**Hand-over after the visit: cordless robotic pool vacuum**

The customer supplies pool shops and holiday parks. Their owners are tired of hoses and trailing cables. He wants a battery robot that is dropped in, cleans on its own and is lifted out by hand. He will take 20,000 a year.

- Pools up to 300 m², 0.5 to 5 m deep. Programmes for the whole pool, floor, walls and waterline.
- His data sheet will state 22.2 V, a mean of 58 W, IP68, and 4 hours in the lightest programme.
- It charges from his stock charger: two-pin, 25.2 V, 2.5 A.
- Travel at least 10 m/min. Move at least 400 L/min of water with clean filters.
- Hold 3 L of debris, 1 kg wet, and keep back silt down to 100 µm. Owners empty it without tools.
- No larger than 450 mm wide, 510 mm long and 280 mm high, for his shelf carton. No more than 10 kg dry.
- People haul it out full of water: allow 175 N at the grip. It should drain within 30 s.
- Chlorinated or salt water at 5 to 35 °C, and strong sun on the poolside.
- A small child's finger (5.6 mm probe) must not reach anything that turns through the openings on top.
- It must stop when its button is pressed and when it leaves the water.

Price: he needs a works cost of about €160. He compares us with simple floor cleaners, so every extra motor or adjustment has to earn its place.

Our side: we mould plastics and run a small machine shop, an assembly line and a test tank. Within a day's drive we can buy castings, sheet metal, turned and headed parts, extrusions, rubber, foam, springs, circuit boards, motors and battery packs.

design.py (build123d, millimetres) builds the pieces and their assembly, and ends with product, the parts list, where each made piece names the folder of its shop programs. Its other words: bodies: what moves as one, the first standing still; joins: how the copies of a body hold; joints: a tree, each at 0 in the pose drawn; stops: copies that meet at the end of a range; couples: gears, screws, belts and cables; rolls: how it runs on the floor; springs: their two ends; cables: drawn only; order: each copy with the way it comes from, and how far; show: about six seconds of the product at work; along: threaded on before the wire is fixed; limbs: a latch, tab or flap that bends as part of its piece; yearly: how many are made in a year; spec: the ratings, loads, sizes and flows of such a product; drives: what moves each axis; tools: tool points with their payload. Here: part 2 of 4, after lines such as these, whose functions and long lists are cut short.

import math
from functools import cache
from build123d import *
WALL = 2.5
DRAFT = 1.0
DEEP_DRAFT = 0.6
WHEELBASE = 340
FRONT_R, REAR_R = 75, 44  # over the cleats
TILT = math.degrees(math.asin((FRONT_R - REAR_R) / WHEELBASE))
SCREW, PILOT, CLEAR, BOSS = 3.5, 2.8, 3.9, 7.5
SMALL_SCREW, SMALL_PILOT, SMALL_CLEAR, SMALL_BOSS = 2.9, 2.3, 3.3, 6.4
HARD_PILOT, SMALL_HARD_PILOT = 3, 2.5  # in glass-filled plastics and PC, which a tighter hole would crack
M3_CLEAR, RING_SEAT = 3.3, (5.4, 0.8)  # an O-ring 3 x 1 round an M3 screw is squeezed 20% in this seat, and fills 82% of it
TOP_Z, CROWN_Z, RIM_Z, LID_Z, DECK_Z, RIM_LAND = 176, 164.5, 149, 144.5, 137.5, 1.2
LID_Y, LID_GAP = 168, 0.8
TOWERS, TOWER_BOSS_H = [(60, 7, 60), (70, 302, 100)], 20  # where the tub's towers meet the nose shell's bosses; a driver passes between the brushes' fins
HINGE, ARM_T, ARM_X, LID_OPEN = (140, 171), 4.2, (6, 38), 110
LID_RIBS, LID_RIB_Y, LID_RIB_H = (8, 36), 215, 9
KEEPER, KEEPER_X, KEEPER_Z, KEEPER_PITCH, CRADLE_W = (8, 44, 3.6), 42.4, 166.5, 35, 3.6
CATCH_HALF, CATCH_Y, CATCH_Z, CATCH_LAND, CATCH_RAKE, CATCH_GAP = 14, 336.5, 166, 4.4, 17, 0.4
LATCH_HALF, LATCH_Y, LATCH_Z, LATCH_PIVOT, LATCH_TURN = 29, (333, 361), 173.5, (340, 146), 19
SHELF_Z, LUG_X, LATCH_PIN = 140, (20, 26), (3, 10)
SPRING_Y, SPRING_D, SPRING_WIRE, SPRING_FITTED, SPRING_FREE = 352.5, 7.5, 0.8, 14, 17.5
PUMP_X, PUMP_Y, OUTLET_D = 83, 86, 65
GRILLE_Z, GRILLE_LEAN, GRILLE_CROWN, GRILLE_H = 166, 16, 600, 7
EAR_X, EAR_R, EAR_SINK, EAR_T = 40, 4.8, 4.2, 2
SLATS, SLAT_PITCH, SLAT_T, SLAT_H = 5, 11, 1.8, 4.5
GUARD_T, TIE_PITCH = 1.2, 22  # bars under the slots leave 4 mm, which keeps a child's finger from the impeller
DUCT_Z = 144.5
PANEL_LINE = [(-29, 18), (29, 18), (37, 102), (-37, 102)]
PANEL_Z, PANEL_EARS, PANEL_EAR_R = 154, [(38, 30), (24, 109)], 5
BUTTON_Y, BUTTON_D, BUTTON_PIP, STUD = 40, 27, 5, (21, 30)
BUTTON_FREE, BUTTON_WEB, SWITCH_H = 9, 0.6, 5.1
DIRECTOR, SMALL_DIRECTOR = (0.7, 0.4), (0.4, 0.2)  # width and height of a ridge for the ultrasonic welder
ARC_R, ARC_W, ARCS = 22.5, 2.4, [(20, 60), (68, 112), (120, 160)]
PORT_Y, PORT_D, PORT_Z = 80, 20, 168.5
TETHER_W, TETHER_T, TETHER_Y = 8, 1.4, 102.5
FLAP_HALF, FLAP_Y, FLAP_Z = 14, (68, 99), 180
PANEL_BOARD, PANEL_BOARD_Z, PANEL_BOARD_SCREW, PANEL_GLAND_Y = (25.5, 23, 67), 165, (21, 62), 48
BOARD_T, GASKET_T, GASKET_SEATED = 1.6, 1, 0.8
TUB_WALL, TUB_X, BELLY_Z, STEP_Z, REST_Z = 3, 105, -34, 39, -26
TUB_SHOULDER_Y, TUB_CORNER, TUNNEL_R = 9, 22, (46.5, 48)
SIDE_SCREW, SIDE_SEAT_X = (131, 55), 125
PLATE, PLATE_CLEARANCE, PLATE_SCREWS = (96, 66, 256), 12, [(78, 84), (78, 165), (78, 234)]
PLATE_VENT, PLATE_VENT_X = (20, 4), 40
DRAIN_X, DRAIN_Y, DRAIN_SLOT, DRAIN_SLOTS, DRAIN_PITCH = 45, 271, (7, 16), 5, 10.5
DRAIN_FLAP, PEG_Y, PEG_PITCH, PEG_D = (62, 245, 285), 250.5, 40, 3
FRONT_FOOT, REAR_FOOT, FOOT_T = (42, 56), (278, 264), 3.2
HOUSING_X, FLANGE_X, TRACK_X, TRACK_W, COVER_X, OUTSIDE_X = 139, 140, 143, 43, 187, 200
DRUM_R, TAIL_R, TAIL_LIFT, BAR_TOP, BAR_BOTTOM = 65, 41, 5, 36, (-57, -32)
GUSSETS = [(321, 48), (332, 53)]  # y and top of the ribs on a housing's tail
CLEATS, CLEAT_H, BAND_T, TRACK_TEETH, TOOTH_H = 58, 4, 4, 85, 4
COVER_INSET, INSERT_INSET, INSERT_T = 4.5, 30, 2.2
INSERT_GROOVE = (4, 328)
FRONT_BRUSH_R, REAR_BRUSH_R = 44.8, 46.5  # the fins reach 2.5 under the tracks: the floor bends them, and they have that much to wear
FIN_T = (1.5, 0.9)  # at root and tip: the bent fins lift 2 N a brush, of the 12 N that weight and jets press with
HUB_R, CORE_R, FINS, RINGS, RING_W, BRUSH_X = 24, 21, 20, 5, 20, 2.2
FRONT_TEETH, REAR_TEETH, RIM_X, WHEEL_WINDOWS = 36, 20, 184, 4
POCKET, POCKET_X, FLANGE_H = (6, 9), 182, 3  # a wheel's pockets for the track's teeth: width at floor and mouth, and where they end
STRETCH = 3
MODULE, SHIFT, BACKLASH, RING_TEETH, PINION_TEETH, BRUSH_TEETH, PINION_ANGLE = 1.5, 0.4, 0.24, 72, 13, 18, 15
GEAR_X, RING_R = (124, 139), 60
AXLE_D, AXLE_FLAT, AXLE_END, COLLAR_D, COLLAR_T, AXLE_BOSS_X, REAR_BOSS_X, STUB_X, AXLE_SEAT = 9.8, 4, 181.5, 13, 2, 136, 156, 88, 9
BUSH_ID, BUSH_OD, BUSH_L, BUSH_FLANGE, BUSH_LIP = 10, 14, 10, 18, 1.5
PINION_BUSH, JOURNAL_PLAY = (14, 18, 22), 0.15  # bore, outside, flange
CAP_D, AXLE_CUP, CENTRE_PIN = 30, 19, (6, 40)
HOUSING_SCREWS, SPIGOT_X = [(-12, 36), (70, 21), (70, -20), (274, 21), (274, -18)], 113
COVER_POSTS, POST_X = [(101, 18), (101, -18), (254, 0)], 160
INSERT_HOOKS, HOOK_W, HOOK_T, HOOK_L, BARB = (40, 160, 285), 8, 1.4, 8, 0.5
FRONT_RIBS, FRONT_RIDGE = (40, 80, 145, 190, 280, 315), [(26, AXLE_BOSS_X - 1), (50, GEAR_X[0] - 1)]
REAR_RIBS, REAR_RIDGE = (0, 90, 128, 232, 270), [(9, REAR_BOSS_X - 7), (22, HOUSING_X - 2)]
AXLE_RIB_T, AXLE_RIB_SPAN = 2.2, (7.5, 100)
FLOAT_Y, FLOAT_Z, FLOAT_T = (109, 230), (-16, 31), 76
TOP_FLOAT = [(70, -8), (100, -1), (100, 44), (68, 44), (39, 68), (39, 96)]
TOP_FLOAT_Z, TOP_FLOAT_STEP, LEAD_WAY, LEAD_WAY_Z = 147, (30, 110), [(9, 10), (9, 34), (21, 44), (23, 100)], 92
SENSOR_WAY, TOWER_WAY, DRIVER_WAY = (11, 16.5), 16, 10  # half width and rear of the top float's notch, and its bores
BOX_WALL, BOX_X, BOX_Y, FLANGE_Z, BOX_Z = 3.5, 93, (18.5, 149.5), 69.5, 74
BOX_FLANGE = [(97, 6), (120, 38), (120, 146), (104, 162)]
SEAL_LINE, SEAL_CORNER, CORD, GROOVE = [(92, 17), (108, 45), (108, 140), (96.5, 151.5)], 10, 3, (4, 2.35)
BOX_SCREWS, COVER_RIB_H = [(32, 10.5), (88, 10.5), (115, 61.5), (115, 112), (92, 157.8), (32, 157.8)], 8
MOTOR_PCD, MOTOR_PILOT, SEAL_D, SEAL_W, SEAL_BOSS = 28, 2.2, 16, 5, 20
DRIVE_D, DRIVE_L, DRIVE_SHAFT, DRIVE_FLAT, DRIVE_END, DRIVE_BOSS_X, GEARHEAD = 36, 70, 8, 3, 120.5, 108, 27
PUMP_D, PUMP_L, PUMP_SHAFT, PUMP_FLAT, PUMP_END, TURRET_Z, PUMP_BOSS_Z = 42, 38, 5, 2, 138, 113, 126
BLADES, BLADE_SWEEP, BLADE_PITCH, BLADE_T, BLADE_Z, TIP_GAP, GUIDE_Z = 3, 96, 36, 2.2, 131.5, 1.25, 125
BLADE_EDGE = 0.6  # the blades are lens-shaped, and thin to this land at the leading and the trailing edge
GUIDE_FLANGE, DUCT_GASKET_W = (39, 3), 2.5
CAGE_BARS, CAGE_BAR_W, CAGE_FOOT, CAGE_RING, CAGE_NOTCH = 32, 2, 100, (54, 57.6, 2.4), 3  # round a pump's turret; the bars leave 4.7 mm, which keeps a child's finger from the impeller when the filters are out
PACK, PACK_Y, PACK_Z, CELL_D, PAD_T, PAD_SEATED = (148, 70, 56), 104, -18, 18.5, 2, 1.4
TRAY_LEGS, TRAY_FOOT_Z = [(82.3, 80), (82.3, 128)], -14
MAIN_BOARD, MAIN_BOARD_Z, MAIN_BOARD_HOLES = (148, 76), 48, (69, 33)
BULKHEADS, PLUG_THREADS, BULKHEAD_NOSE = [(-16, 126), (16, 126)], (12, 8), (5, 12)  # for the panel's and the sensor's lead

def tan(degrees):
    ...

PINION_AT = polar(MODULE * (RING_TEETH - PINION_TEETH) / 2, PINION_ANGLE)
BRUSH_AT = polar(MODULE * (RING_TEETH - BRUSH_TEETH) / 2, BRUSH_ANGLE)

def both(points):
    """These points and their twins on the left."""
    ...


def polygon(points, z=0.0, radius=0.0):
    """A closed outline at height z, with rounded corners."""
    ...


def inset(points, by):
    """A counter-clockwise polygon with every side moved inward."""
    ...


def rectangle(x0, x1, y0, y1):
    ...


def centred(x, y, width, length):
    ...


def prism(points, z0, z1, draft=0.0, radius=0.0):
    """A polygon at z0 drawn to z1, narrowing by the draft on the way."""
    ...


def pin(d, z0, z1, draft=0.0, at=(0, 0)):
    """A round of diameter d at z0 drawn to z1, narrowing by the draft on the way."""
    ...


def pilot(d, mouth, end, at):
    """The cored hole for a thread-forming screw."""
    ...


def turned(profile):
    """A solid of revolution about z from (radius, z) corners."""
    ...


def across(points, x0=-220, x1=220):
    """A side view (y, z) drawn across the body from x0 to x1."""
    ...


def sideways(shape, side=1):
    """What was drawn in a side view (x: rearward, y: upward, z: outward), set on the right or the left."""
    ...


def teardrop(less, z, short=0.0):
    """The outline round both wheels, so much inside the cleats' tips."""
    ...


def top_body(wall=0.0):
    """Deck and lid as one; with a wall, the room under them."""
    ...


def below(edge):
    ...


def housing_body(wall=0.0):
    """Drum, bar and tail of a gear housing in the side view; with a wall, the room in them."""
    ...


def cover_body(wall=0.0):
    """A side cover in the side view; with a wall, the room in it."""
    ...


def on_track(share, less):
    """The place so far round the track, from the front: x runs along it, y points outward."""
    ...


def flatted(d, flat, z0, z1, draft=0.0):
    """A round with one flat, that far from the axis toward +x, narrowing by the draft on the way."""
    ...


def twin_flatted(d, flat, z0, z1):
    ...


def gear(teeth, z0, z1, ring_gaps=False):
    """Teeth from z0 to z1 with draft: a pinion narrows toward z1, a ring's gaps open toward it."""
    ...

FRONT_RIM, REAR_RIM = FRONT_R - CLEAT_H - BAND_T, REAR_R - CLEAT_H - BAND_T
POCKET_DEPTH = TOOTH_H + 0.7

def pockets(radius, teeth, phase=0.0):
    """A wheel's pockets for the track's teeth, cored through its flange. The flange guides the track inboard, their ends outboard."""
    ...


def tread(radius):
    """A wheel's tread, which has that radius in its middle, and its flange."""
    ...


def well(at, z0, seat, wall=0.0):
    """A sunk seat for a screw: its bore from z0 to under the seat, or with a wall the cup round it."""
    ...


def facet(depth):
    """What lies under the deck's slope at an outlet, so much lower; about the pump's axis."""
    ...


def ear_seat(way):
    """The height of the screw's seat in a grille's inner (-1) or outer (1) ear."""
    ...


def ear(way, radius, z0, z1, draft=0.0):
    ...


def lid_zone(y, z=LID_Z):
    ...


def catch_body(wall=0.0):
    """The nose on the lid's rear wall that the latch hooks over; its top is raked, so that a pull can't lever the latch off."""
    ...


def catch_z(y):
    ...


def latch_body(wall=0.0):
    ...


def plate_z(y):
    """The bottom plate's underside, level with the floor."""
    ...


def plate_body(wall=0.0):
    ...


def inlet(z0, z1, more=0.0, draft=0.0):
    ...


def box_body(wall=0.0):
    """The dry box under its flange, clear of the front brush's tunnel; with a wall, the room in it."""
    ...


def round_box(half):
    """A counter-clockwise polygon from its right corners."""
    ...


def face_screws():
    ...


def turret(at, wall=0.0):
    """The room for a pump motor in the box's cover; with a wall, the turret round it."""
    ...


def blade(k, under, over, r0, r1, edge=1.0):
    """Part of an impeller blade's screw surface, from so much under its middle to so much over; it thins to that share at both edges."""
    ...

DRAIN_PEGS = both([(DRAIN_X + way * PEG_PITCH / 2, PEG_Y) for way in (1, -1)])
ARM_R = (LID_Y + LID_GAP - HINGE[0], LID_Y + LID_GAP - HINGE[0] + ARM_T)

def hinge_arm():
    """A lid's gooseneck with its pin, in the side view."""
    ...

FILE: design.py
def make_lid():
    with BuildPart() as lid:
        add(top_body().fuse(catch_body()))
        add(top_body(WALL).fuse(catch_body(WALL)), mode=Mode.SUBTRACT)
        add(lid_zone(LID_Y + LID_GAP), mode=Mode.INTERSECT)
        add([sideways(hinge_arm(), side) for side in (1, -1)])
        # Ribs lead the goosenecks' moment into the lid
        root, roof = HINGE[0] + sum(ARM_R) / 2, TOP_Z - WALL
        rib = across([(root, roof + 1), (root, roof - LID_RIB_H), (root + 4, roof - LID_RIB_H), (LID_RIB_Y, roof - 0.5), (LID_RIB_Y, roof + 1)], -2, 2) & prism(rectangle(-0.85, 0.85, LID_Y, LID_RIB_Y + 5), roof + 1, roof - LID_RIB_H - 1, DRAFT)
        add([Pos(side * x, 0) * rib for x in LID_RIBS for side in (1, -1)])
    return lid.part


def make_hinge_keeper():
    wide, long, thick = KEEPER
    with BuildPart() as keeper:
        with BuildSketch(Plane.XY.offset(KEEPER_Z - thick)):
            RectangleRounded(wide, long, 2)
            with GridLocations(0, KEEPER_PITCH, 1, 2):
                Circle(SMALL_CLEAR / 2, mode=Mode.SUBTRACT)
        extrude(amount=thick)
        # The cradle for a pin of the lid, which the deck closes from above
        add(prism(centred((CRADLE_W - wide) / 2, 0, CRADLE_W, 11), KEEPER_Z, TOP_Z - WALL - 0.3, DRAFT))
        with BuildSketch(Plane.YZ):
            with Locations((0, HINGE[1] + 5)):
                SlotCenterToCenter(10, ARM_T + 0.2, rotation=90)
        extrude(amount=wide, both=True, mode=Mode.SUBTRACT)
    return keeper.part


HOOK_Z = catch_z(LATCH_Y[0]) + CATCH_GAP


def make_latch():
    (y, z), (front, rear) = LATCH_PIVOT, LATCH_Y
    heel = y + (z - SHELF_Z) * tan(LATCH_TURN / 2)
    side_view = [(front + 2.5, SHELF_Z), (heel, SHELF_Z), (rear + 1, SHELF_Z + (rear + 1 - heel) * tan(LATCH_TURN)), (rear + 1, LATCH_Z - 5.5), (rear - 5, LATCH_Z + 0.5), (front + 7, LATCH_Z + 0.5), (front, HOOK_Z + 0.8), (front, HOOK_Z - 1)]
    # The hook is the foot of a ramp, on which the closing lid pushes the latch aside
    hook_wall = [(y, catch_z(y) + CATCH_GAP) for y in (front - 1, front + 3.7)] + [(front + 10.2, LATCH_Z), (front - 1, LATCH_Z)]
    with BuildPart() as latch:
        add(latch_body())
        add(latch_body(WALL).cut(across([(rear - 8, LATCH_Z), (rear, LATCH_Z - 8), (rear, LATCH_Z)]).moved(Pos(0, -0.5, 0)), across(hook_wall)), mode=Mode.SUBTRACT)
        add(across(side_view), mode=Mode.INTERSECT)
        # A cross of ribs that bears on the spring, its tip inside the coils
        seat = SHELF_Z + SPRING_FITTED
        for wide, z0 in ((SPRING_D + 1, seat), (SPRING_D - 2 * SPRING_WIRE - 1, seat - 2.5)):
            add([prism(centred(0, SPRING_Y, *size), z0, LATCH_Z - 1.5 if z0 == seat else seat, -DEEP_DRAFT * (z0 == seat)) for size in ((wide, 1.4), (1.4, wide))])
        add(sideways(pin(LATCH_PIN[0] + 0.25, -LATCH_HALF - 1, LATCH_HALF + 1, at=LATCH_PIVOT)), mode=Mode.SUBTRACT)
    return latch.part


def make_latch_spring():
    """The room that the coils fill when fitted"""
    with BuildPart() as spring:
        with BuildSketch():
            Circle(SPRING_D / 2)
            Circle(SPRING_D / 2 - SPRING_WIRE, mode=Mode.SUBTRACT)
        extrude(amount=SPRING_FITTED)
    return spring.part


def bars(count, pitch, thick, turn=0):
    """A row of upright bars across an outlet."""
    with BuildPart() as row:
        with BuildSketch(Plane.XY.offset(140).rotated((0, 0, turn))):
            with GridLocations(0, pitch, 1, count):
                Rectangle(2 * OUTLET_D, thick)
        extrude(amount=45)
    return row.part


def on_slope(outline):
    """An upright wall through the slats' depth, with draft from the deck's slope; outline(more) gives its section, so much larger."""
    return Solid.make_loft([Pos(0, 0, GRILLE_Z - depth) * Rot(0, GRILLE_LEAN, 0) * outline((depth - SLAT_H) * tan(DRAFT)) for depth in (-1, SLAT_H + 2)], ruled=True)


def make_grille():
    r, slant = OUTLET_D / 2, math.cos(math.radians(GRILLE_LEAN))
    slat = on_slope(lambda more: polygon(centred(0, 0, 2 * OUTLET_D, SLAT_T + 0.1 + 2 * more)))
    with BuildPart() as grille:
        add(on_slope(lambda more: Wire.make_ellipse((r + WALL + more) / slant, r + WALL + more)))
        add(on_slope(lambda more: Wire.make_ellipse((r - more) / slant, r - more)), mode=Mode.SUBTRACT)
        add([Pos(0, (k - SLATS // 2) * SLAT_PITCH) * slat & pin(OUTLET_D + WALL, 140, 185) for k in range(SLATS)])
        add(facet(SLAT_H), mode=Mode.SUBTRACT)
        # Under the slats lies the finger guard, in a thinner ring: a bar under each slot, and two ties that keep slats and bars from spreading
        add(pin(OUTLET_D + 2 * WALL - 0.6, 140, 185).cut(pin(OUTLET_D + 0.6, 140, 185)) & facet(SLAT_H))
        add([row & pin(OUTLET_D + WALL, 140, 185) & facet(top) for row, top in ((bars(SLATS + 1, SLAT_PITCH, GUARD_T), SLAT_H - 0.5), (bars(2, TIE_PITCH, SLAT_T, 90), SLAT_H - 0.8))])
        add(facet(GRILLE_H), mode=Mode.SUBTRACT)
        add([ear(way, EAR_R, ear_seat(way) - EAR_T, 185, DEEP_DRAFT).cut(pin(OUTLET_D + 2, 130, 190), pin(OUTLET_D + 2 * WALL - 0.8, 130, 190) & facet(GRILLE_H)) for way in (1, -1)])
        add(facet(0), mode=Mode.INTERSECT)
        # Each ear holds a screw's head in a pocket
        add([prism(centred(way * (EAR_X - 1), 0, 8.2, 6.2), ear_seat(way), 185, -DRAFT, 3) for way in (1, -1)], mode=Mode.SUBTRACT)
        add([pin(SMALL_CLEAR, 135, 185, at=(way * EAR_X, 0)) for way in (1, -1)], mode=Mode.SUBTRACT)
    return grille.part


def plate_vents():
    wide, deep = PLATE_VENT
    return [prism(centred(x, PLATE[1], wide, 4 * WALL), BELLY_Z - deep, BELLY_Z, -5) for x in (PLATE_VENT_X, -PLATE_VENT_X)]


def make_bottom_plate():
    with BuildPart() as plate:
        add(plate_body())
        add(plate_body(WALL), mode=Mode.SUBTRACT)
        add([part & plate_body(1) & below([(0, BELLY_Z), (300, BELLY_Z)]) for part in (inlet(BELLY_Z, -70, WALL, -8), *(well(p, -70, BELLY_Z, WALL) for p in both(PLATE_SCREWS)))])
        add([inlet(BELLY_Z + 0.01, -70, 0, -8), *(cut for p in both(PLATE_SCREWS) for cut in (well(p, -70, BELLY_Z), pin(CLEAR, BELLY_Z - 4, BELLY_Z + 1, at=p)))], mode=Mode.SUBTRACT)
        # The rear rim and four pegs hold the drain flaps against the belly
        wide, front, rear = DRAIN_FLAP
        seat = BELLY_Z - GASKET_SEATED
        add([prism(rectangle(x - wide / 2 - 0.5, x + wide / 2 + 0.5, front, rear), seat, BELLY_Z + 1) for x in (DRAIN_X, -DRAIN_X)], mode=Mode.SUBTRACT)
        add([pin(PEG_D, plate_z(p[1]) + 1, BELLY_Z + 2, DEEP_DRAFT, p) for p in DRAIN_PEGS])
        # Two holes let it flood and drain, and two notches at its highest edge let the air out
        add([pin(8, -70, BELLY_Z, at=p) for p in both([(PLATE_VENT_X, PLATE[1] + 12)])] + plate_vents(), mode=Mode.SUBTRACT)
    return plate.part


def make_drain_flap():
    wide, front, rear = DRAIN_FLAP
    with BuildPart() as flap:
        with BuildSketch():
            with Locations((0, (front + rear) / 2 - PEG_Y)):
                RectangleRounded(wide, rear - front, 3)
            with GridLocations(PEG_PITCH, 0, 2, 1):
                Circle(PEG_D / 2, mode=Mode.SUBTRACT)
        extrude(amount=GASKET_T)
    return flap.part


# ---- Control panel


def panel_body(wall=0.0):
    return prism(inset(PANEL_LINE, wall), TOP_Z - wall, PANEL_Z - wall, -DRAFT, 4 - wall)


def panel_foot(z, thick):
    """The outline that panel and back share, with four ears."""
    with BuildPart() as foot:
        with BuildSketch(Plane.XY.offset(z)):
            add(Face(polygon(inset(PANEL_LINE, -3), 0, 7)))
            with Locations(both(PANEL_EARS)):
                Circle(PANEL_EAR_R)
                Circle(SMALL_CLEAR / 2, mode=Mode.SUBTRACT)
        extrude(amount=thick)
    return foot.part


def light_arcs(wide, z0, z1):
    with BuildPart() as arcs:
        with BuildSketch(Plane((0, BUTTON_Y, z0))):
            for start, end in ARCS:
                SlotArc(Edge.make_circle(ARC_R, start_angle=start + 2, end_angle=end - 2), wide)
        extrude(amount=z1 - z0, taper=DRAFT)
    return arcs.part


def make_panel():
    board_top = PANEL_BOARD_Z + BOARD_T
    with BuildPart() as panel:
        add(panel_body())
        add(panel_foot(PANEL_Z, WALL))
        add(panel_body(WALL), mode=Mode.SUBTRACT)
        # Dished opening for the button, a collar that grips its flange, and slots for the lights
        add(pin(BUTTON_D + 8.4, TOP_Z - WALL - 2.8, TOP_Z - 1, at=(0, BUTTON_Y)).cut(pin(BUTTON_D + 5.3, PANEL_Z, TOP_Z, at=(0, BUTTON_Y))))
        with Locations((0, BUTTON_Y)):
            add(turned([(0, TOP_Z - 3), (BUTTON_D / 2 + 0.3, TOP_Z - 3), (BUTTON_D / 2 + 0.3, TOP_Z - 1.5), (BUTTON_D / 2 + 2.5, TOP_Z), (0, TOP_Z)]), mode=Mode.SUBTRACT)
        add(light_arcs(ARC_W + 0.2, TOP_Z - 3, TOP_Z + 1), mode=Mode.SUBTRACT)
        # Pads and spacers for the two water contacts, with a seat for an O-ring under each head
        add([part for p in both([STUD]) for part in (pin(12, TOP_Z - 1, TOP_Z + 1.2, 40, p), pin(SMALL_BOSS + 0.6, board_top, TOP_Z - 1, -DRAFT, p))])
        add([cut for p in both([STUD]) for cut in (pin(3.4, board_top - 1, TOP_Z + 2, DEEP_DRAFT, p), pin(5.4, TOP_Z + 0.4, TOP_Z + 2, at=p))], mode=Mode.SUBTRACT)
        add([pin(SMALL_BOSS, board_top, TOP_Z - 1, -DRAFT, p) for p in both([PANEL_BOARD_SCREW])])
        add([pilot(SMALL_HARD_PILOT, board_top, TOP_Z - 1, p) for p in both([PANEL_BOARD_SCREW])], mode=Mode.SUBTRACT)
        # The charging port's well
        add(pin(PORT_D + 4, PORT_Z - WALL, TOP_Z - 1, -DRAFT, (0, PORT_Y)))
        add([pin(PORT_D, TOP_Z, PORT_Z, DEEP_DRAFT, (0, PORT_Y)), pin(12.3, PORT_Z - 4, PORT_Z + 1, at=(0, PORT_Y))], mode=Mode.SUBTRACT)
    return panel.part


def light_band(wide):
    with BuildSketch() as band:
        SlotArc(Edge.make_circle(ARC_R, start_angle=ARCS[0][0] + 2, end_angle=ARCS[-1][1] - 2), wide)
    return band.face()


def director(outline, z, size=DIRECTOR):
    """The ridge that the ultrasonic welder melts into a tight seam, standing at z round a face; outline(more) gives that face, so much larger."""
    (wide, high), place = size, Pos(0, 0, z)
    outer, inner = (Solid.make_loft([place * outline(way * wide / 2).outer_wire(), place * Pos(0, 0, high) * outline(way * 0.05).outer_wire()], ruled=True) for way in (1, -1))
    return outer.cut(inner)


def make_light_guide():
    with BuildPart() as guide:
        with BuildSketch(Plane((0, BUTTON_Y, TOP_Z - WALL))):
            add(light_band(ARC_W + 4))
        extrude(amount=-1.5)
        add(light_arcs(ARC_W, TOP_Z - WALL, TOP_Z + 0.8))
        fillet(guide.edges().group_by(Axis.Z)[-1], 0.7)
        add(Pos(0, BUTTON_Y) * director(lambda more: light_band(ARC_W + 2.4 + 2 * more), TOP_Z - WALL, SMALL_DIRECTOR))
    return guide.part


BUTTON_LIP = TOP_Z - WALL + 0.8  # as moulded; the panel squeezes it
BUTTON_SEAT_Z = TOP_Z - 2.8


def make_button():
    """It lies on its seat but for 9 mm in the middle, where 5 m of water press with 3.1 N on a switch of 5.5 N."""
    r, foot, roof = BUTTON_D / 2, PANEL_BOARD_Z + BOARD_T, BUTTON_LIP
    pip, free, face, stem = BUTTON_PIP / 2, BUTTON_FREE / 2, TOP_Z - 0.8, foot + SWITCH_H + 0.2
    with BuildPart() as button:
        with BuildSketch(Plane.XZ):
            with BuildLine():
                Polyline((0, TOP_Z), (pip - 0.5, TOP_Z), (pip, face), (r - 0.8, face), (r, TOP_Z - 1.6), (r, roof), (r + 3, roof), (r + 3, foot), (r + 0.5, foot), (r + 0.5, roof - 1.6), (r - 1.6, roof - 1.6),
                         (r - 1.6, BUTTON_SEAT_Z), (free, BUTTON_SEAT_Z), (free, face - BUTTON_WEB), (pip, face - BUTTON_WEB), (pip - 0.5, stem), (0, stem), close=True)
            make_face()
        revolve(axis=Axis.Z)
    return button.part


def make_button_seat():
    """It stands on the board round the switch, and takes the water's pressure off the button."""
    r, foot = BUTTON_D / 2 - 1.75, PANEL_BOARD_Z + BOARD_T
    with BuildPart() as seat:
        add(pin(2 * r, BUTTON_SEAT_Z, foot, -DRAFT))
        chamfer(seat.edges().group_by(Axis.Z)[-1], 0.4)
        add([pin(2 * r - 3, BUTTON_SEAT_Z - 1.5, foot, -DRAFT), pin(BUTTON_FREE, foot, BUTTON_SEAT_Z)], mode=Mode.SUBTRACT)
    return seat.part


def make_port_flap():
    front, rear = FLAP_Y
    with BuildPart() as flap:
        with BuildSketch(Plane.XY.offset(TOP_Z)):
            with Locations((0, (front + rear) / 2)):
                RectangleRounded(2 * FLAP_HALF, rear - front, 3)
        extrude(amount=FLAP_Z - TOP_Z)
        add(prism(rectangle(-7, 7, front - 4, front + 3), FLAP_Z - 2.2, FLAP_Z, 0, 1.5))
        fillet(flap.edges().group_by(Axis.Z)[-1], 0.6)
        # The tether goes down behind the panel, and its cross bar is shut in under the deck
        outer, under_deck = TETHER_Y + TETHER_T, TOP_Z - WALL - 0.2
        add(across([(rear - 1, TOP_Z), (TETHER_Y, TOP_Z), (TETHER_Y, under_deck - 3), (outer, under_deck - 3), (outer, TOP_Z + 0.6), (outer - 0.8, TOP_Z + TETHER_T), (rear - 1, TOP_Z + TETHER_T)], -TETHER_W / 2, TETHER_W / 2))
        add(prism(rectangle(-TETHER_W, TETHER_W, TETHER_Y + 0.5, outer + 2), under_deck - 3, under_deck))
        # A ring that plugs the port
        add(pin(PORT_D + 0.5, TOP_Z - 4, TOP_Z, at=(0, PORT_Y)))
        add(pin(PORT_D - 4, TOP_Z - 5, TOP_Z + 1.5, at=(0, PORT_Y)), mode=Mode.SUBTRACT)
    return flap.part


BACK_Z = PANEL_Z - WALL


def make_panel_back():
    with BuildPart() as back:
        add(panel_foot(BACK_Z, WALL))
        # A lip locates it, and an energy director runs round the lip, under the panel's wall
        add(director(lambda more: Face(polygon(inset(PANEL_LINE, 0.8 - more), 0, 3.2 + more)), PANEL_Z))
        add(prism(inset(PANEL_LINE, 2.4), BACK_Z + WALL, PANEL_Z + 2, DRAFT, 2.5))
        add(prism(inset(PANEL_LINE, 4), BACK_Z + WALL, PANEL_Z + 3, -DRAFT, 1), mode=Mode.SUBTRACT)
        add(pin(12.3, BACK_Z - 1, PANEL_Z, at=(0, PANEL_GLAND_Y)), mode=Mode.SUBTRACT)
    return back.part


def make_panel_board():
    half, front, rear = PANEL_BOARD
    with BuildPart() as board:
        with BuildSketch():
            with Locations((0, (front + rear) / 2 - BUTTON_Y)):
                RectangleRounded(2 * half, rear - front, 2)
            with Locations([(x, y - BUTTON_Y) for x, y in both([STUD, PANEL_BOARD_SCREW])]):
                Circle(1.6, mode=Mode.SUBTRACT)
        extrude(amount=BOARD_T)
    return board.part


# ---- Running gear, drawn in the side view: x rearward, y upward, z outward from the middle


def post_room(at):
    """The hollow of a post for the side cover, from the housing's inner face."""
    return pin(5.5, POST_X - 14, TUB_X - 1, -DRAFT, at)


def spigot_cup(at, wall=0.0):
    return pin(BOSS + 0.3 + 1.6 * wall, SPIGOT_X + wall, TUB_X - 1 + 0.8 * wall, -DRAFT, at)


def bush_seat(mouth, way, at=(0, 0), d=BUSH_OD):
    """A drafted lead-in, and behind it the straight bore that grips a bush. A collar, boss, gear, wheel or cap shuts each flange in."""
    return pin(d + 0.35, mouth, mouth + way * BUSH_L / 2, 1.5, at).fuse(pin(d, mouth, mouth + way * (BUSH_L + 0.3), at=at))


def gusset(y, top, more=0.0):
    """A rib on a housing's tail; with more, the room outboard of its ridge."""
    rim = TAIL_LIFT + math.sqrt(TAIL_R**2 - (y - WHEELBASE) ** 2)
    ridge = [(top, TUB_X + 11), (rim + 0.7, TUB_X + 20), (rim - 0.3, HOUSING_X - 0.2)]
    outline = [(top, HOUSING_X + more), *ridge, (rim - 0.3, HOUSING_X + more)] if more else [(rim - 4, TUB_X + 3), (top - 0.2, TUB_X + 5), *ridge, (rim - 4, HOUSING_X - 0.2)]
    return across(outline, y - 2, y + 2) & prism(rectangle(y - 1.15, y + 1.15, 0, 2 * top), HOUSING_X + 2, TUB_X, DEEP_DRAFT)


def axle_ribs(centre, angles, ridge, floor):
    """Ribs round an axle's boss that end in the housing's wall."""
    (start, end), top, low = AXLE_RIB_SPAN, ridge[0][1], ridge[-1][1]
    rib = across([(start, floor), (end, floor), (end, low), *ridge[::-1], (start, top)], -AXLE_RIB_T, AXLE_RIB_T) & prism(centred(0, end / 2, AXLE_RIB_T, end), floor, top + 1, DEEP_DRAFT)
    return [Pos(*centre) * Rot(0, 0, angle - 90) * rib & housing_body(WALL / 2) for angle in angles]


GEAR_BUSH_X = GEAR_X[0] - 0.5 - BUSH_LIP


def make_right_gear_housing():
    floor, rear = TUB_X + 1.5, (WHEELBASE, 0)
    with BuildPart() as housing:
        add(housing_body())
        add([gusset(y, top) for y, top in GUSSETS])
        add(housing_body(WALL), mode=Mode.SUBTRACT)
        # Bosses for the axles, the brush gear and the pinion, with ribs
        add([pin(16.5, AXLE_BOSS_X, floor, -DEEP_DRAFT), pin(18.5, REAR_BOSS_X, floor, -DEEP_DRAFT, rear), pin(19, GEAR_BUSH_X, floor, -DRAFT, BRUSH_AT), pin(PINION_BUSH[1] + 2 * WALL, GEAR_BUSH_X, floor, -2 * DRAFT, PINION_AT)])
        add(axle_ribs((0, 0), FRONT_RIBS, FRONT_RIDGE, floor) + axle_ribs(rear, REAR_RIBS, REAR_RIDGE, floor))
        add([spigot_cup(p, WALL) for p in HOUSING_SCREWS])
        add([pin(10, POST_X - 11.5, floor, -DRAFT, p).fuse(pin(BOSS, POST_X, POST_X - 12, -DRAFT, p)) for p in COVER_POSTS])
        # Bores
        add([pin(AXLE_D + 0.2, TUB_X, AXLE_BOSS_X), pin(AXLE_D + 1.2, TUB_X, AXLE_BOSS_X - AXLE_SEAT, DRAFT), pin(COLLAR_D, TUB_X, TUB_X + COLLAR_T)], mode=Mode.SUBTRACT)
        add([bush_seat(GEAR_BUSH_X, -1, BRUSH_AT), pin(12.5, TUB_X, GEAR_BUSH_X, DRAFT, BRUSH_AT)], mode=Mode.SUBTRACT)
        # The dry box's seal boss is the pilot that lines the pinion's bush up with the gearmotor
        add([bush_seat(GEAR_BUSH_X, -1, PINION_AT, PINION_BUSH[1]), pin(SEAL_D + 1, TUB_X, GEAR_BUSH_X, at=PINION_AT), pin(SEAL_BOSS + 0.2, TUB_X, DRIVE_BOSS_X + 0.5, at=PINION_AT)], mode=Mode.SUBTRACT)
        add([pin(BUSH_FLANGE + 0.4, TUB_X, TUB_X + BUSH_LIP, at=rear), bush_seat(TUB_X + BUSH_LIP, 1, rear), bush_seat(REAR_BOSS_X, -1, rear), pin(13, TUB_X, REAR_BOSS_X, DEEP_DRAFT, rear)], mode=Mode.SUBTRACT)
        add([cut for p in HOUSING_SCREWS for cut in (spigot_cup(p), pin(CLEAR, TUB_X, SPIGOT_X + 4, at=p))], mode=Mode.SUBTRACT)
        add([cut for p in COVER_POSTS for cut in (post_room(p), pilot(PILOT, POST_X, POST_X - 15, p))], mode=Mode.SUBTRACT)
    return housing.part


def make_left_gear_housing():
    with BuildPart() as housing:
        add(make_right_gear_housing())
        mirror(about=Plane.XZ, mode=Mode.REPLACE)
    return housing.part


def make_side_float():
    with BuildPart() as block:
        with BuildSketch():
            RectangleRounded(FLOAT_Y[1] - FLOAT_Y[0], FLOAT_Z[1] - FLOAT_Z[0], 6)
        extrude(amount=FLOAT_T, taper=DRAFT)
        fillet(block.edges().group_by(Axis.Z)[-1], 3)
    return block.part

def make_track():
    outer = TRACK_X + TRACK_W
    # A cleat is a double rib with a foot; its ends are rounded off
    ribs = [(-3.2, -1), (3.2, -1), (3.2, 0), (2.1, 1.1), (1.8, CLEAT_H - 0.5), (1.3, CLEAT_H), (0.6, CLEAT_H), (0, CLEAT_H - 0.7), (-0.6, CLEAT_H), (-1.3, CLEAT_H), (-1.8, CLEAT_H - 0.5), (-2.1, 1.1), (-3.2, 0)]
    ends = [(-1, TRACK_X), (1.2, TRACK_X), (3, TRACK_X + 1), (CLEAT_H + 0.4, TRACK_X + 3.6), (CLEAT_H + 0.4, outer - 3.6), (3, outer - 1), (1.2, outer), (-1, outer)]
    cleat = prism([(x, y - 0.2 * (y == 0)) for x, y in ribs], TRACK_X, outer) & across(ends, -5, 5)
    tooth = prism([(-2.2, -TOOTH_H), (2.2, -TOOTH_H), (3.4, 0.6), (-3.4, 0.6)], TRACK_X, POCKET_X - 0.3)
    with BuildPart() as track:
        with BuildSketch(Plane.XY.offset(TRACK_X)):
            add(Face(teardrop(CLEAT_H, 0, STRETCH)))
            add(Face(teardrop(CLEAT_H + BAND_T, 0, STRETCH)), mode=Mode.SUBTRACT)
        extrude(amount=TRACK_W)
        add([on_track(k / CLEATS, CLEAT_H) * cleat for k in range(CLEATS)])
        add([on_track(k / TRACK_TEETH, CLEAT_H + BAND_T) * tooth for k in range(TRACK_TEETH)])
    return track.part


WEB_X = FLANGE_X + WALL
FRONT_HUB = (AXLE_BOSS_X + 0.4 + BUSH_LIP, AXLE_END - 0.4 - BUSH_LIP)
REAR_WEB_X = REAR_BOSS_X + BUSH_LIP + 0.8
REAR_WAIST = (REAR_WEB_X + AXLE_END) / 2  # where the two cores of a rear wheel's bore meet
REAR_PHASE = TRACK_TEETH % 2 / 2  # an odd number of teeth leaves a gap at the track's rear end


def make_front_wheel():
    bore = FRONT_RIM - POCKET_DEPTH - WALL
    with BuildPart() as wheel:
        add(tread(FRONT_RIM))
        add([pin(2 * bore, WEB_X, RIM_X + 1, -DEEP_DRAFT), *pockets(FRONT_RIM, FRONT_TEETH)], mode=Mode.SUBTRACT)
        # The ring gear stands inboard, under the housing's drum
        add(pin(2 * RING_R, FLANGE_X, GEAR_X[0] + 1, DEEP_DRAFT).cut(gear(RING_TEETH, FLANGE_X, GEAR_X[0] + 1, True)))
        add([pin(19.6, WEB_X, FRONT_HUB[1], DEEP_DRAFT), pin(19.6, FRONT_HUB[0], WEB_X)])
        with PolarLocations(0, 2 * WHEEL_WINDOWS, 180 / (2 * WHEEL_WINDOWS)):
            add(prism(rectangle(8.5, bore + 1, -1, 1), WEB_X, WEB_X + 24, DEEP_DRAFT))
        # Drains, inside the path of the gears' faces
        with PolarLocations(19, WHEEL_WINDOWS):
            add(pin(9, FLANGE_X - 1, WEB_X + 1), mode=Mode.SUBTRACT)
        # Seats for two bushes
        add([bush_seat(FRONT_HUB[0], 1), bush_seat(FRONT_HUB[1], -1), pin(13.2, FRONT_HUB[1], FRONT_HUB[0], DEEP_DRAFT)], mode=Mode.SUBTRACT)
    return wheel.part


def make_rear_wheel():
    bore = REAR_RIM - POCKET_DEPTH - WALL
    with BuildPart() as wheel:
        add(tread(REAR_RIM))
        add(pockets(REAR_RIM, REAR_TEETH, REAR_PHASE), mode=Mode.SUBTRACT)
        add([pin(2 * bore - 0.4, REAR_WEB_X, FLANGE_X - 1, -DEEP_DRAFT), pin(2 * bore - 0.4, REAR_WEB_X + WALL, RIM_X + 1, -DEEP_DRAFT)], mode=Mode.SUBTRACT)
        add(pin(15.4, REAR_WEB_X + 1, AXLE_END, DEEP_DRAFT))
        with PolarLocations(0, 6, 30):
            add(prism(rectangle(6.5, bore + 1, -0.9, 0.9), REAR_WEB_X + 1, REAR_WEB_X + 17, DEEP_DRAFT))
        with PolarLocations(20, 6):
            add(pin(9, REAR_WEB_X - 1, REAR_WEB_X + WALL + 1), mode=Mode.SUBTRACT)
        add([flatted(AXLE_D + 0.04, AXLE_FLAT + 0.02, REAR_WAIST, end, -DEEP_DRAFT) for end in (REAR_WEB_X - 1, AXLE_END + 1)], mode=Mode.SUBTRACT)
    return wheel.part


def make_wheel_cap():
    with BuildPart() as cap:
        with BuildSketch(Plane.XZ):
            with BuildLine():
                Polyline((2.2, 0), (CAP_D / 2, 0), (CAP_D / 2, WALL - 1), (CAP_D / 2 - 1, WALL), (2.2, WALL), close=True)
            make_face()
        revolve(axis=Axis.Z)
    return cap.part


PINION_X, PINION_SEAT = 102.3, DRIVE_END + WALL


def make_pinion():
    """Its hub, with the steel shaft inside, runs in a bush beside the teeth: of 87 N on them, the gearhead's bearing is left 40 N and no overhang."""
    with BuildPart() as pinion:
        add(gear(PINION_TEETH, *GEAR_X))
        add(pin(PINION_BUSH[0] - JOURNAL_PLAY, GEAR_X[0], PINION_X))
        chamfer(pinion.edges().group_by(Axis.Z)[0], 0.5)
        # Two flats, 18 long and without draft, bear 9 MPa at the rated torque and 19 at the current limit
        add([twin_flatted(DRIVE_SHAFT + 0.02, DRIVE_FLAT, PINION_X, DRIVE_END), pin(DRIVE_SHAFT + 1, PINION_X, PINION_X + 1.6, 45)], mode=Mode.SUBTRACT)
        add([pin(M3_CLEAR, PINION_X, GEAR_X[1]), pin(10.5, PINION_SEAT + 2, GEAR_X[1], -DRAFT), pin(7, PINION_SEAT, GEAR_X[1])], mode=Mode.SUBTRACT)
    return pinion.part


CORE_END = BRUSH_X + RINGS * RING_W


def make_brush_gear():
    with BuildPart() as wheel:
        add(gear(BRUSH_TEETH, *GEAR_X))
        # The journal, whose flatted end drives a brush core
        add([pin(AXLE_D, CORE_END + 0.5, GEAR_X[0]), flatted(AXLE_D, AXLE_FLAT, STUB_X, CORE_END + 0.5)])
        chamfer(wheel.edges().group_by(Axis.Z)[0], 0.5)
        add([pin(18.5, GEAR_X[0] + 3, GEAR_X[1], -DRAFT), pin(4, STUB_X, GEAR_X[1], -DEEP_DRAFT)], mode=Mode.SUBTRACT)
    return wheel.part


AXLE_TAP = (4, 0.7, 10, 14)  # thread, pitch, its depth, the drill's depth
FRONT_AXLE_L, REAR_AXLE_L, AXLE_PRESS_D = AXLE_END - TUB_X, AXLE_END - 0.2 - STUB_X, AXLE_D + 0.28


def make_front_axle():
    """Knurled at its collar and at the seat in the boss, so that it neither turns nor tilts; the tub shuts the collar in."""
    seat, r = AXLE_BOSS_X - TUB_X, AXLE_D / 2
    with BuildPart() as axle:
        with BuildSketch(Plane.XZ):
            with BuildLine():
                Polyline((0, 0), (COLLAR_D / 2 - 0.3, 0), (COLLAR_D / 2 + 0.04, 0.3), (COLLAR_D / 2 + 0.04, COLLAR_T), (AXLE_PRESS_D / 2, COLLAR_T), (AXLE_PRESS_D / 2, seat - 1), (r, seat - 0.5), (r, FRONT_AXLE_L - 0.5), (r - 0.5, FRONT_AXLE_L), (0, FRONT_AXLE_L), close=True)
            make_face()
        revolve(axis=Axis.Z)
        add(tapped_end(FRONT_AXLE_L), mode=Mode.SUBTRACT)
    return axle.part


def tapped_end(z):
    d, pitch, thread, drilled = AXLE_TAP
    core = (d - pitch) / 2
    return turned([(0, z), (d / 2, z), (d / 2, z - thread), (core, z - thread), (core, z - drilled), (0, z - drilled - core / tan(70))])


REAR_COLLAR = TUB_X - STUB_X
REAR_FLATS = [(0, REAR_COLLAR - COLLAR_T - 0.3), (REAR_WEB_X - STUB_X, REAR_AXLE_L)]


def make_rear_axle():
    r = AXLE_D / 2
    with BuildPart() as axle:
        with BuildSketch(Plane.XZ):
            with BuildLine():
                Polyline((0, 0), (r - 0.5, 0), (r, 0.5), (r, REAR_COLLAR - COLLAR_T), (COLLAR_D / 2, REAR_COLLAR - COLLAR_T), (COLLAR_D / 2, REAR_COLLAR), (r, REAR_COLLAR), (r, REAR_AXLE_L - 0.5), (r - 0.5, REAR_AXLE_L), (0, REAR_AXLE_L), close=True)
            make_face()
        revolve(axis=Axis.Z)
        add([prism(rectangle(AXLE_FLAT, AXLE_D, -AXLE_D, AXLE_D), *span) for span in REAR_FLATS], mode=Mode.SUBTRACT)
        add(tapped_end(REAR_AXLE_L), mode=Mode.SUBTRACT)
    return axle.part


KEY, FLOOD_SLOT = (5, 2), 6  # width and depth of the keys between a brush ring and its core, and the depth of their slots


def make_brush_core():
    cells = 2 * RINGS
    pitch = (CORE_END - BRUSH_X - 2) / cells
    with BuildPart() as core:
        add(pin(2 * CORE_R, BRUSH_X, CORE_END))
        chamfer(core.edges().filter_by(GeomType.CIRCLE), 0.6)
        # Cored out from both sides to a spine and a row of discs
        pocket = Rot(-90, 0, 0) * prism(centred(0, 0, 3 * CORE_R, pitch - 2.3), 1.25, CORE_R + 1, -DEEP_DRAFT)
        add([Rot(0, 0, turn) * Pos(0, 0, BRUSH_X + 1 + (k + 0.5) * pitch) * pocket for k in range(cells) for turn in (0, 180)], mode=Mode.SUBTRACT)
        add([pin(15, BRUSH_X, BRUSH_X + 1 + pitch), pin(11.5, BRUSH_X + 1 + pitch, BRUSH_X + 2 + 2 * pitch), pin(15, CORE_END - 2 - 2 * pitch, CORE_END)])
        # The key slots go on under the rings' keys, so that the pockets flood from both ends
        add([prism(centred(0, way * CORE_R, KEY[0] + 0.2, 2 * FLOOD_SLOT), BRUSH_X, CORE_END) for way in (1, -1)], mode=Mode.SUBTRACT)
        # It runs on the centre pin at one end and is driven at the other
        add([pin(11, BRUSH_X, SUPPORT_HALF + 0.5), pin(CENTRE_PIN[0] + 0.25, CENTRE_PIN[1] / 2 + 1, BRUSH_X, -DEEP_DRAFT)], mode=Mode.SUBTRACT)
        add([flatted(AXLE_D + 0.15, AXLE_FLAT + 0.08, STUB_X - 4, CORE_END, -DEEP_DRAFT), pin(AXLE_D + 1.4, CORE_END, CORE_END - 0.6, 45)], mode=Mode.SUBTRACT)
    return core.part


def brush_ring(radius):
    """Five rings make up a finned sleeve, so that the slits need no steel that can't be drawn"""
    with BuildPart() as ring_:
        with BuildSketch():
            Circle(HUB_R)
            Circle(CORE_R - 0.45, mode=Mode.SUBTRACT)
            with Locations((0, CORE_R), (0, -CORE_R)):
                Rectangle(KEY[0], 2 * KEY[1] - 0.4)
        extrude(amount=RING_W)
        with BuildSketch(Plane.XY.offset(0.5)):
            with PolarLocations(0, FINS):
                Polygon((HUB_R - 1, -FIN_T[0] / 2), (radius, -FIN_T[1] / 2), (radius, FIN_T[1] / 2), (HUB_R - 1, FIN_T[0] / 2), align=None)
        extrude(amount=RING_W - 1)
    return ring_.part


def make_front_brush_ring():
    return brush_ring(FRONT_BRUSH_R)


def make_rear_brush_ring():
    return brush_ring(REAR_BRUSH_R)


SUPPORT_HALF = 6.5


def support(centre, arm, feet, sole):
    """A thin arm between two brush halves, with the centre pin's hub and a foot under the belly."""
    with BuildPart() as part:
        with BuildSketch():
            with Locations(centre):
                Circle(CORE_R + 1)
            add(Face(polygon(arm)))
        extrude(amount=1.5, both=True)
        add([pin(10, 0, way * SUPPORT_HALF, DRAFT, centre) for way in (1, -1)])
        add(prism(rectangle(*sole, BELLY_Z - FOOT_T, BELLY_Z), -6, 6))
        add(pin(CENTRE_PIN[0] - 0.08, -SUPPORT_HALF, SUPPORT_HALF, at=centre), mode=Mode.SUBTRACT)
        add([Pos(y, BELLY_Z, 0) * Rot(90, 0, 0) * cut for y in feet for cut in (pin(CLEAR, 0, FOOT_T + 1), pin(7.2, WALL, FOOT_T + 1))], mode=Mode.SUBTRACT)
    return part.part


def make_front_brush_support():
    (y, z), wall = BRUSH_AT, BRUSH_AT[0] + TUNNEL_R[0] - 1.5
    return support(BRUSH_AT, [(y, z - 12), (wall + 3, BELLY_Z - 11), (FRONT_FOOT[0] - 4.5, BELLY_Z - 4), (FRONT_FOOT[0] - 4.5, BELLY_Z), (wall, BELLY_Z), (wall, BELLY_Z + 5), (y, z + 12)], FRONT_FOOT, (FRONT_FOOT[0] - 11, FRONT_FOOT[1] + 6))


def make_rear_brush_support():
    wall = WHEELBASE - TUNNEL_R[1] + 1
    return support((WHEELBASE, 0), [(WHEELBASE + 6, -8), (WHEELBASE - 6, 8), (wall, BELLY_Z + 7), (wall, BELLY_Z), (REAR_FOOT[0] + 4.5, BELLY_Z), (REAR_FOOT[0] + 4.5, BELLY_Z - 4), (wall - 4, BELLY_Z - 8), (wall + 6, BELLY_Z - 7)], REAR_FOOT, (REAR_FOOT[1] - 6, REAR_FOOT[0] + 11))


INSERT_X = OUTSIDE_X - INSERT_T
HOOK_PLACES = [Location((y, way * (FRONT_R - INSERT_INSET - 5 - y * tan(TILT)), 0), 90 - way * 90) for y in INSERT_HOOKS for way in (1, -1)]


def insert_seat(more=0.0):
    return Solid.extrude(Face(teardrop(INSERT_INSET - 0.2 - more, INSERT_X - more)), (0, 0, INSERT_T + 1 + more))


def make_side_cover():
    catch = INSERT_X - HOOK_L
    with BuildPart() as cover:
        add(cover_body())
        add(cover_body(WALL).cut(insert_seat(2)), mode=Mode.SUBTRACT)
        # Cups that stand on the housing's posts, and sleeves for the insert's hooks
        add([well(p, INSERT_X - 1, POST_X, WALL) for p in COVER_POSTS])
        add([place * prism(centred(0, -0.4, HOOK_W + 4, HOOK_T + 4.4), catch, INSERT_X - 1, -DRAFT) for place in HOOK_PLACES])
        # A fourth cup is screwed to the front axle's end: it holds the cover's nose off the track, and the wheel on its axle
        add(pin(AXLE_CUP, AXLE_END, INSERT_X - 1, -DRAFT))
        add([insert_seat(), pin(AXLE_CUP - 2 * WALL + 0.5, AXLE_END + WALL, OUTSIDE_X, -DRAFT), pin(AXLE_TAP[0] + 0.4, AXLE_END, OUTSIDE_X)], mode=Mode.SUBTRACT)
        add([cut for p in COVER_POSTS for cut in (well(p, OUTSIDE_X, POST_X), pin(CLEAR, POST_X - 1, POST_X + 4, at=p))], mode=Mode.SUBTRACT)
        add([place * prism(centred(0, -0.4, HOOK_W + 0.6, HOOK_T + 1), catch - 0.1, OUTSIDE_X, -DEEP_DRAFT) for place in HOOK_PLACES], mode=Mode.SUBTRACT)
        # The pry notch at the insert's front
        r = FRONT_R - INSERT_INSET
        add((pin(2 * r + 4.4, INSERT_X + 0.4, OUTSIDE_X + 1) & prism(rectangle(-r - 5, -r + 3, -10.5, 10.5), INSERT_X, OUTSIDE_X + 1)), mode=Mode.SUBTRACT)
    return cover.part


def hook(root, length, wide, thick=HOOK_T, barb=BARB):
    """A snap arm hanging from z = root, its barb toward +y."""
    t, catch = thick / 2, root - length - 0.2
    return across([(-t, root + 0.5), (-t + 0.12, catch - 2.5), (t - 0.3, catch - 2.5), (t + 0.1 + barb, catch - 0.5), (t + 0.1 + barb, catch), (t, catch), (t, root + 0.5)], -wide / 2, wide / 2)


def make_side_insert():
    with BuildPart() as insert:
        with BuildSketch(Plane.XY.offset(INSERT_X)):
            add(Face(teardrop(INSERT_INSET, 0)))
        extrude(amount=INSERT_T)
        with BuildSketch(Plane.XY.offset(OUTSIDE_X)):
            with Locations((sum(INSERT_GROOVE) / 2, 0)):
                SlotOverall(INSERT_GROOVE[1] - INSERT_GROOVE[0], 3)
        extrude(amount=-0.6, mode=Mode.SUBTRACT)
        add([place * hook(INSERT_X, HOOK_L, HOOK_W) for place in HOOK_PLACES])
    return insert.part


# ---- Dry box and pumps

DRIVE_FACE, HEAD_SEAT_X = BOX_X - BOX_WALL - 0.2, BOX_X - 0.3
TAB_X = (SIDE_SEAT_X - 14, SIDE_SEAT_X - 3.3)
GUIDE_FOOT = TURRET_Z + BOX_WALL
GUIDE_SEAT = GUIDE_FOOT + GUIDE_FLANGE[1]


def boss_notches():
    """Where the nose shell's front bosses pass the flange."""
    return [prism(centred(x, y - 5, BOSS + 2, BOSS + 12), FLANGE_Z - 1, BOX_Z + BOX_WALL + 1, 0, 4) for x, y, z in both(TOWERS[:1])]


def ring_seat(face, way, at):
    """The seat for a screw's O-ring, sunk that way into a face."""
    return pin(RING_SEAT[0], face, face + way * RING_SEAT[1], at=at)


def make_motor_box():
    floor = REST_Z + BOX_WALL
    y, z = PINION_AT
    with BuildPart() as box:
        add(box_body())
        add(prism(round_box(BOX_FLANGE), BOX_Z, FLANGE_Z, DRAFT, 8))
        add(box_body(BOX_WALL), mode=Mode.SUBTRACT)
        add(prism(inset(round_box(SEAL_LINE), -GROOVE[0] / 2), BOX_Z - GROOVE[1], BOX_Z, 0, SEAL_CORNER + GROOVE[0] / 2).cut(prism(inset(round_box(SEAL_LINE), GROOVE[0] / 2), FLANGE_Z, BOX_Z + 1, 0, SEAL_CORNER - GROOVE[0] / 2)), mode=Mode.SUBTRACT)
        # The cover's screws go in from above, outside the seal, so that it opens with the box in the tub
        add([pin(BOSS, BOX_Z - 10.5, FLANGE_Z + 1, -DRAFT, p) for p in both(BOX_SCREWS)])
        add([pin(HARD_PILOT, BOX_Z - 11, BOX_Z + 1, at=p) for p in both(BOX_SCREWS)] + boss_notches(), mode=Mode.SUBTRACT)
        for side in (1, -1):
            # The seals' boss, and a tab for the screw through the tub
            add(sideways(pin(SEAL_BOSS, DRIVE_BOSS_X, BOX_X - 1, -DEEP_DRAFT, PINION_AT).cut(turned([(SEAL_BOSS / 2 - 0.6, DRIVE_BOSS_X), (SEAL_BOSS, DRIVE_BOSS_X), (SEAL_BOSS, DRIVE_BOSS_X - SEAL_BOSS / 2 - 0.6)]).moved(Pos(y, z))), side))
            add(prism(centred(side * (TAB_X[0] + 1.5), SIDE_SCREW[0], 3, 13), SIDE_SCREW[1] - 6, FLANGE_Z + 1, -DEEP_DRAFT))
            add(sideways(pin(BOSS, TAB_X[1], TAB_X[0] + 1, -DRAFT, SIDE_SCREW), side))
            # The gearmotor bears hard on a pad that is square to its axis; each screw is sealed under its head, so its thread stays dry
            pad = pin(DRIVE_D + 1, DRIVE_FACE, BOX_X, at=PINION_AT).fuse(prism(rectangle(y - DRIVE_D / 2 - 0.5, y + DRIVE_D / 2 + 0.5, z - DRIVE_D, z), DRIVE_FACE, BOX_X))
            add(sideways(pad, side) & box_body(1))
            holes = [pin(SEAL_D, DRIVE_FACE - 1, DRIVE_BOSS_X, at=PINION_AT), pin(SEAL_D + 1.2, DRIVE_BOSS_X, DRIVE_BOSS_X - 1.6, 20, PINION_AT), pin(HARD_PILOT, TAB_X[0] - 1, TAB_X[1], at=SIDE_SCREW)]
            for p in [(y + dy, z + dz) for dy, dz in face_screws()]:
                holes += [pin(M3_CLEAR, DRIVE_FACE - 1, BOX_X, at=p), pin(7.2, HEAD_SEAT_X, BOX_X + 1, at=p), ring_seat(HEAD_SEAT_X, -1, p)]
            add([sideways(cut, side) for cut in holes], mode=Mode.SUBTRACT)
        # Ribs under the battery and round it, and bosses for its tray
        wide, long, high = PACK
        add([prism(centred(x, PACK_Y, 2, long + 3), floor - 1, PACK_Z - PAD_SEATED, DRAFT) for x in range(-60, 61, 20)])
        add(prism(centred(0, PACK_Y, wide + 4.6, long + 4.6), floor - 1, PACK_Z + 8, DRAFT).cut(prism(centred(0, PACK_Y, wide + 0.4, long + 0.4), floor - 2, PACK_Z + 9, -DRAFT)))
        add([pin(BOSS, TRAY_FOOT_Z, floor - 1, -DRAFT, p) for p in both(TRAY_LEGS)])
        add([pilot(HARD_PILOT, TRAY_FOOT_Z, floor, p) for p in both(TRAY_LEGS)], mode=Mode.SUBTRACT)
    return box.part


def make_box_cover():
    top = BOX_Z + BOX_WALL
    pumps = both([(PUMP_X, PUMP_Y)])
    with BuildPart() as cover:
        add(prism(round_box(BOX_FLANGE), BOX_Z, top, DRAFT, 8))
        add([turret(p, BOX_WALL) for p in pumps])
        fillet(cover.edges().group_by(Axis.Z)[-1], 4)
        # Ribs against the pressure of 5 m of water
        add([prism(centred(0, y, 2 * BOX_X - 6, 2.4), top - 1, top + COVER_RIB_H, DRAFT) for y in (30, 142)] + [prism(centred(0, y, 2 * PUMP_X - 36, 2.4), top - 1, top + COVER_RIB_H, DRAFT) for y in (72, 100)])
        add([prism(centred(x, PUMP_Y, 2.4, 112), top - 1, top + COVER_RIB_H - 0.5, DRAFT) for x in (-46, 0, 46)])
        add([turret(p) for p in pumps], mode=Mode.SUBTRACT)
        add([pin(SEAL_BOSS, TURRET_Z + 1, PUMP_BOSS_Z, DEEP_DRAFT, p) for p in pumps])
        add([cut for p in pumps for cut in (pin(SEAL_D, TURRET_Z - 1, PUMP_BOSS_Z, at=p), pin(SEAL_D + 0.8, PUMP_BOSS_Z, PUMP_BOSS_Z - 1, 20, p))], mode=Mode.SUBTRACT)
        # A pump motor bears hard on its turret's roof; each screw is sealed under the flow guide and under its own head
        screws = [(x + dx, y + dy) for x, y in pumps for dx, dy in face_screws()]
        add([cut for p in screws for cut in (pin(M3_CLEAR, TURRET_Z - 1, GUIDE_FOOT, at=p), ring_seat(GUIDE_FOOT, -1, p))], mode=Mode.SUBTRACT)
        add([pin(CLEAR, BOX_Z - 1, top + 1, at=p) for p in both(BOX_SCREWS)] + [pin(12.3, BOX_Z - 1, top + 1, at=p) for p in BULKHEADS] + boss_notches(), mode=Mode.SUBTRACT)
    return cover.part


TOP_FLOAT_FOOT = BOX_Z + BOX_WALL + COVER_RIB_H


def make_top_float():
    (y, z), front, (half, rear) = TOP_FLOAT_STEP, TOP_FLOAT[0][1] - 1, SENSOR_WAY
    with BuildPart() as block:
        add(prism(round_box(TOP_FLOAT), TOP_FLOAT_FOOT, TOP_FLOAT_Z, DRAFT, 4))
        # It steps down under the nose shell's flange, and has a pocket for the loops of the two leads
        add(across([(front, z), (y, z), (y + 1, TOP_FLOAT_Z + 1), (front, TOP_FLOAT_Z + 1)]), mode=Mode.SUBTRACT)
        add(prism(round_box(LEAD_WAY), LEAD_WAY_Z, TOP_FLOAT_Z + 1, -DRAFT), mode=Mode.SUBTRACT)
        # The sensor and the nose shell's bosses come down through it, and a driver reaches the cover's front screws
        add(prism(rectangle(-half, half, front, rear), TOP_FLOAT_FOOT, z + 1, -DRAFT), mode=Mode.SUBTRACT)
        add([pin(d, TOP_FLOAT_FOOT, z + 1, -DRAFT, p[:2]) for d, places in ((TOWER_WAY, TOWERS[:1]), (DRIVER_WAY, BOX_SCREWS[:2])) for p in both(places)], mode=Mode.SUBTRACT)
    return block.part


def make_duct_gasket():
    """Foam between a flow guide's shroud and the deck's duct, so that no water runs back round the impeller."""
    with BuildPart() as gasket:
        with BuildSketch():
            Circle(OUTLET_D / 2 + 0.25 + DUCT_GASKET_W)
            Circle(OUTLET_D / 2 + 0.25, mode=Mode.SUBTRACT)
        extrude(amount=PAD_T)
    return gasket.part


VANE_FOOT = [(GUIDE_FLANGE[0] / 2 + 1, GUIDE_FOOT), (OUTLET_D / 2 - 2, GUIDE_Z)]  # radius and height of a vane's lower edge


def make_flow_guide():
    r, top = OUTLET_D / 2, DUCT_Z - PAD_SEATED
    root = SEAL_BOSS / 2 + 2
    side_view = [(root, GUIDE_FOOT), *VANE_FOOT, (r + 1.5, GUIDE_Z), (r + 1.5, BLADE_Z - 3), (r - 5, BLADE_Z - 3), (root, GUIDE_SEAT + 2)]
    vane = across(side_view, -2, 2) & prism(rectangle(-1.2, 1.2, 0, r + 3), GUIDE_FOOT - 1, BLADE_Z, DRAFT)
    # A bar of the cage runs from the shroud down to a ring round the turret; its sides are drawn from below
    foot, (bore, outside, high) = CAGE_FOOT, CAGE_RING
    edge = outside / 2
    bar_view = [(edge - 0.8, foot + 0.2), (edge + 1.8, foot + 0.2), (r + 2, foot + 5.5), (r + 2, GUIDE_Z + 1), (r + 0.5, GUIDE_Z + 1), (r - 0.5, GUIDE_Z), (r - 0.7, foot + 6.5), (edge + 0.1, foot + high - 0.2), (edge - 0.8, foot + high - 0.2)]
    bar = across(bar_view, -2, 2) & prism(rectangle(-CAGE_BAR_W / 2, CAGE_BAR_W / 2, 0, r + 3), GUIDE_Z + 1.5, foot, DEEP_DRAFT)
    with BuildPart() as guide:
        with BuildSketch(Plane.XZ):
            with BuildLine():
                Polyline((r, GUIDE_Z), (r + 3.2, GUIDE_Z), (r + 2.8, top), (r + 0.3, top), close=True)
            make_face()
        revolve(axis=Axis.Z)
        # Four vanes carry the shroud on a flange that the seals' boss centres
        add(pin(GUIDE_FLANGE[0], GUIDE_FOOT, GUIDE_SEAT))
        with PolarLocations(0, 4):
            add(vane)
        with PolarLocations(0, CAGE_BARS, 180 / CAGE_BARS):
            add(bar)
        add(pin(outside, foot, foot + high).cut(pin(bore, foot - 1, foot + high + 1)))
        # The ring is notched under each vane, midway between two bars: the steel under the vane leaves downward there, and the mould needs no slides
        add([prism(centred(0, 0, *size), foot - 1, foot + high + 1, DRAFT) for size in ((CAGE_NOTCH, outside + 2), (outside + 2, CAGE_NOTCH))], mode=Mode.SUBTRACT)
        add([pin(SEAL_BOSS + 0.2, GUIDE_FOOT, GUIDE_SEAT), *(cut for p in face_screws() for cut in (pin(M3_CLEAR, GUIDE_FOOT, GUIDE_SEAT, at=p), ring_seat(GUIDE_SEAT, -1, p)))], mode=Mode.SUBTRACT)
    return guide.part


IMPELLER_Z, IMPELLER_SEAT, IMPELLER_HUB = PUMP_BOSS_Z + 1.5, PUMP_END + WALL, 12.4
IMPELLER_TOP = BLADE_Z + BLADE_PITCH * BLADE_SWEEP / 360 + 2


def make_impeller():
    top = IMPELLER_TOP
    with BuildPart() as impeller:
        add(pin(IMPELLER_HUB, IMPELLER_Z, top, DEEP_DRAFT))
        # Under each blade the hub is drafted the other way
        add([blade(k, 14, 0, 4, 9) & pin(IMPELLER_HUB + 0.4, IMPELLER_Z, top, -DEEP_DRAFT) for k in range(BLADES)])
        add([blade(k, BLADE_T / 2, BLADE_T / 2, IMPELLER_HUB / 2 - 1, OUTLET_D / 2 - TIP_GAP, BLADE_EDGE / BLADE_T) for k in range(BLADES)])
        add([flatted(PUMP_SHAFT + 0.02, PUMP_FLAT + 0.01, PUMP_END, IMPELLER_Z, -DEEP_DRAFT), pin(3.2, IMPELLER_Z, top), pin(7, IMPELLER_SEAT, top, -DRAFT), pin(PUMP_SHAFT + 1, IMPELLER_Z, IMPELLER_Z + 0.45, 45)], mode=Mode.SUBTRACT)
    return impeller.part


TRAY_Z = PACK_Z + PACK[2] + PAD_SEATED
MAIN_BOARD_SCREWS = [(x, PACK_Y + y) for x, y in both([MAIN_BOARD_HOLES, (MAIN_BOARD_HOLES[0], -MAIN_BOARD_HOLES[1])])] + [(0, PACK_Y + way * MAIN_BOARD_HOLES[1]) for way in (1, -1)]
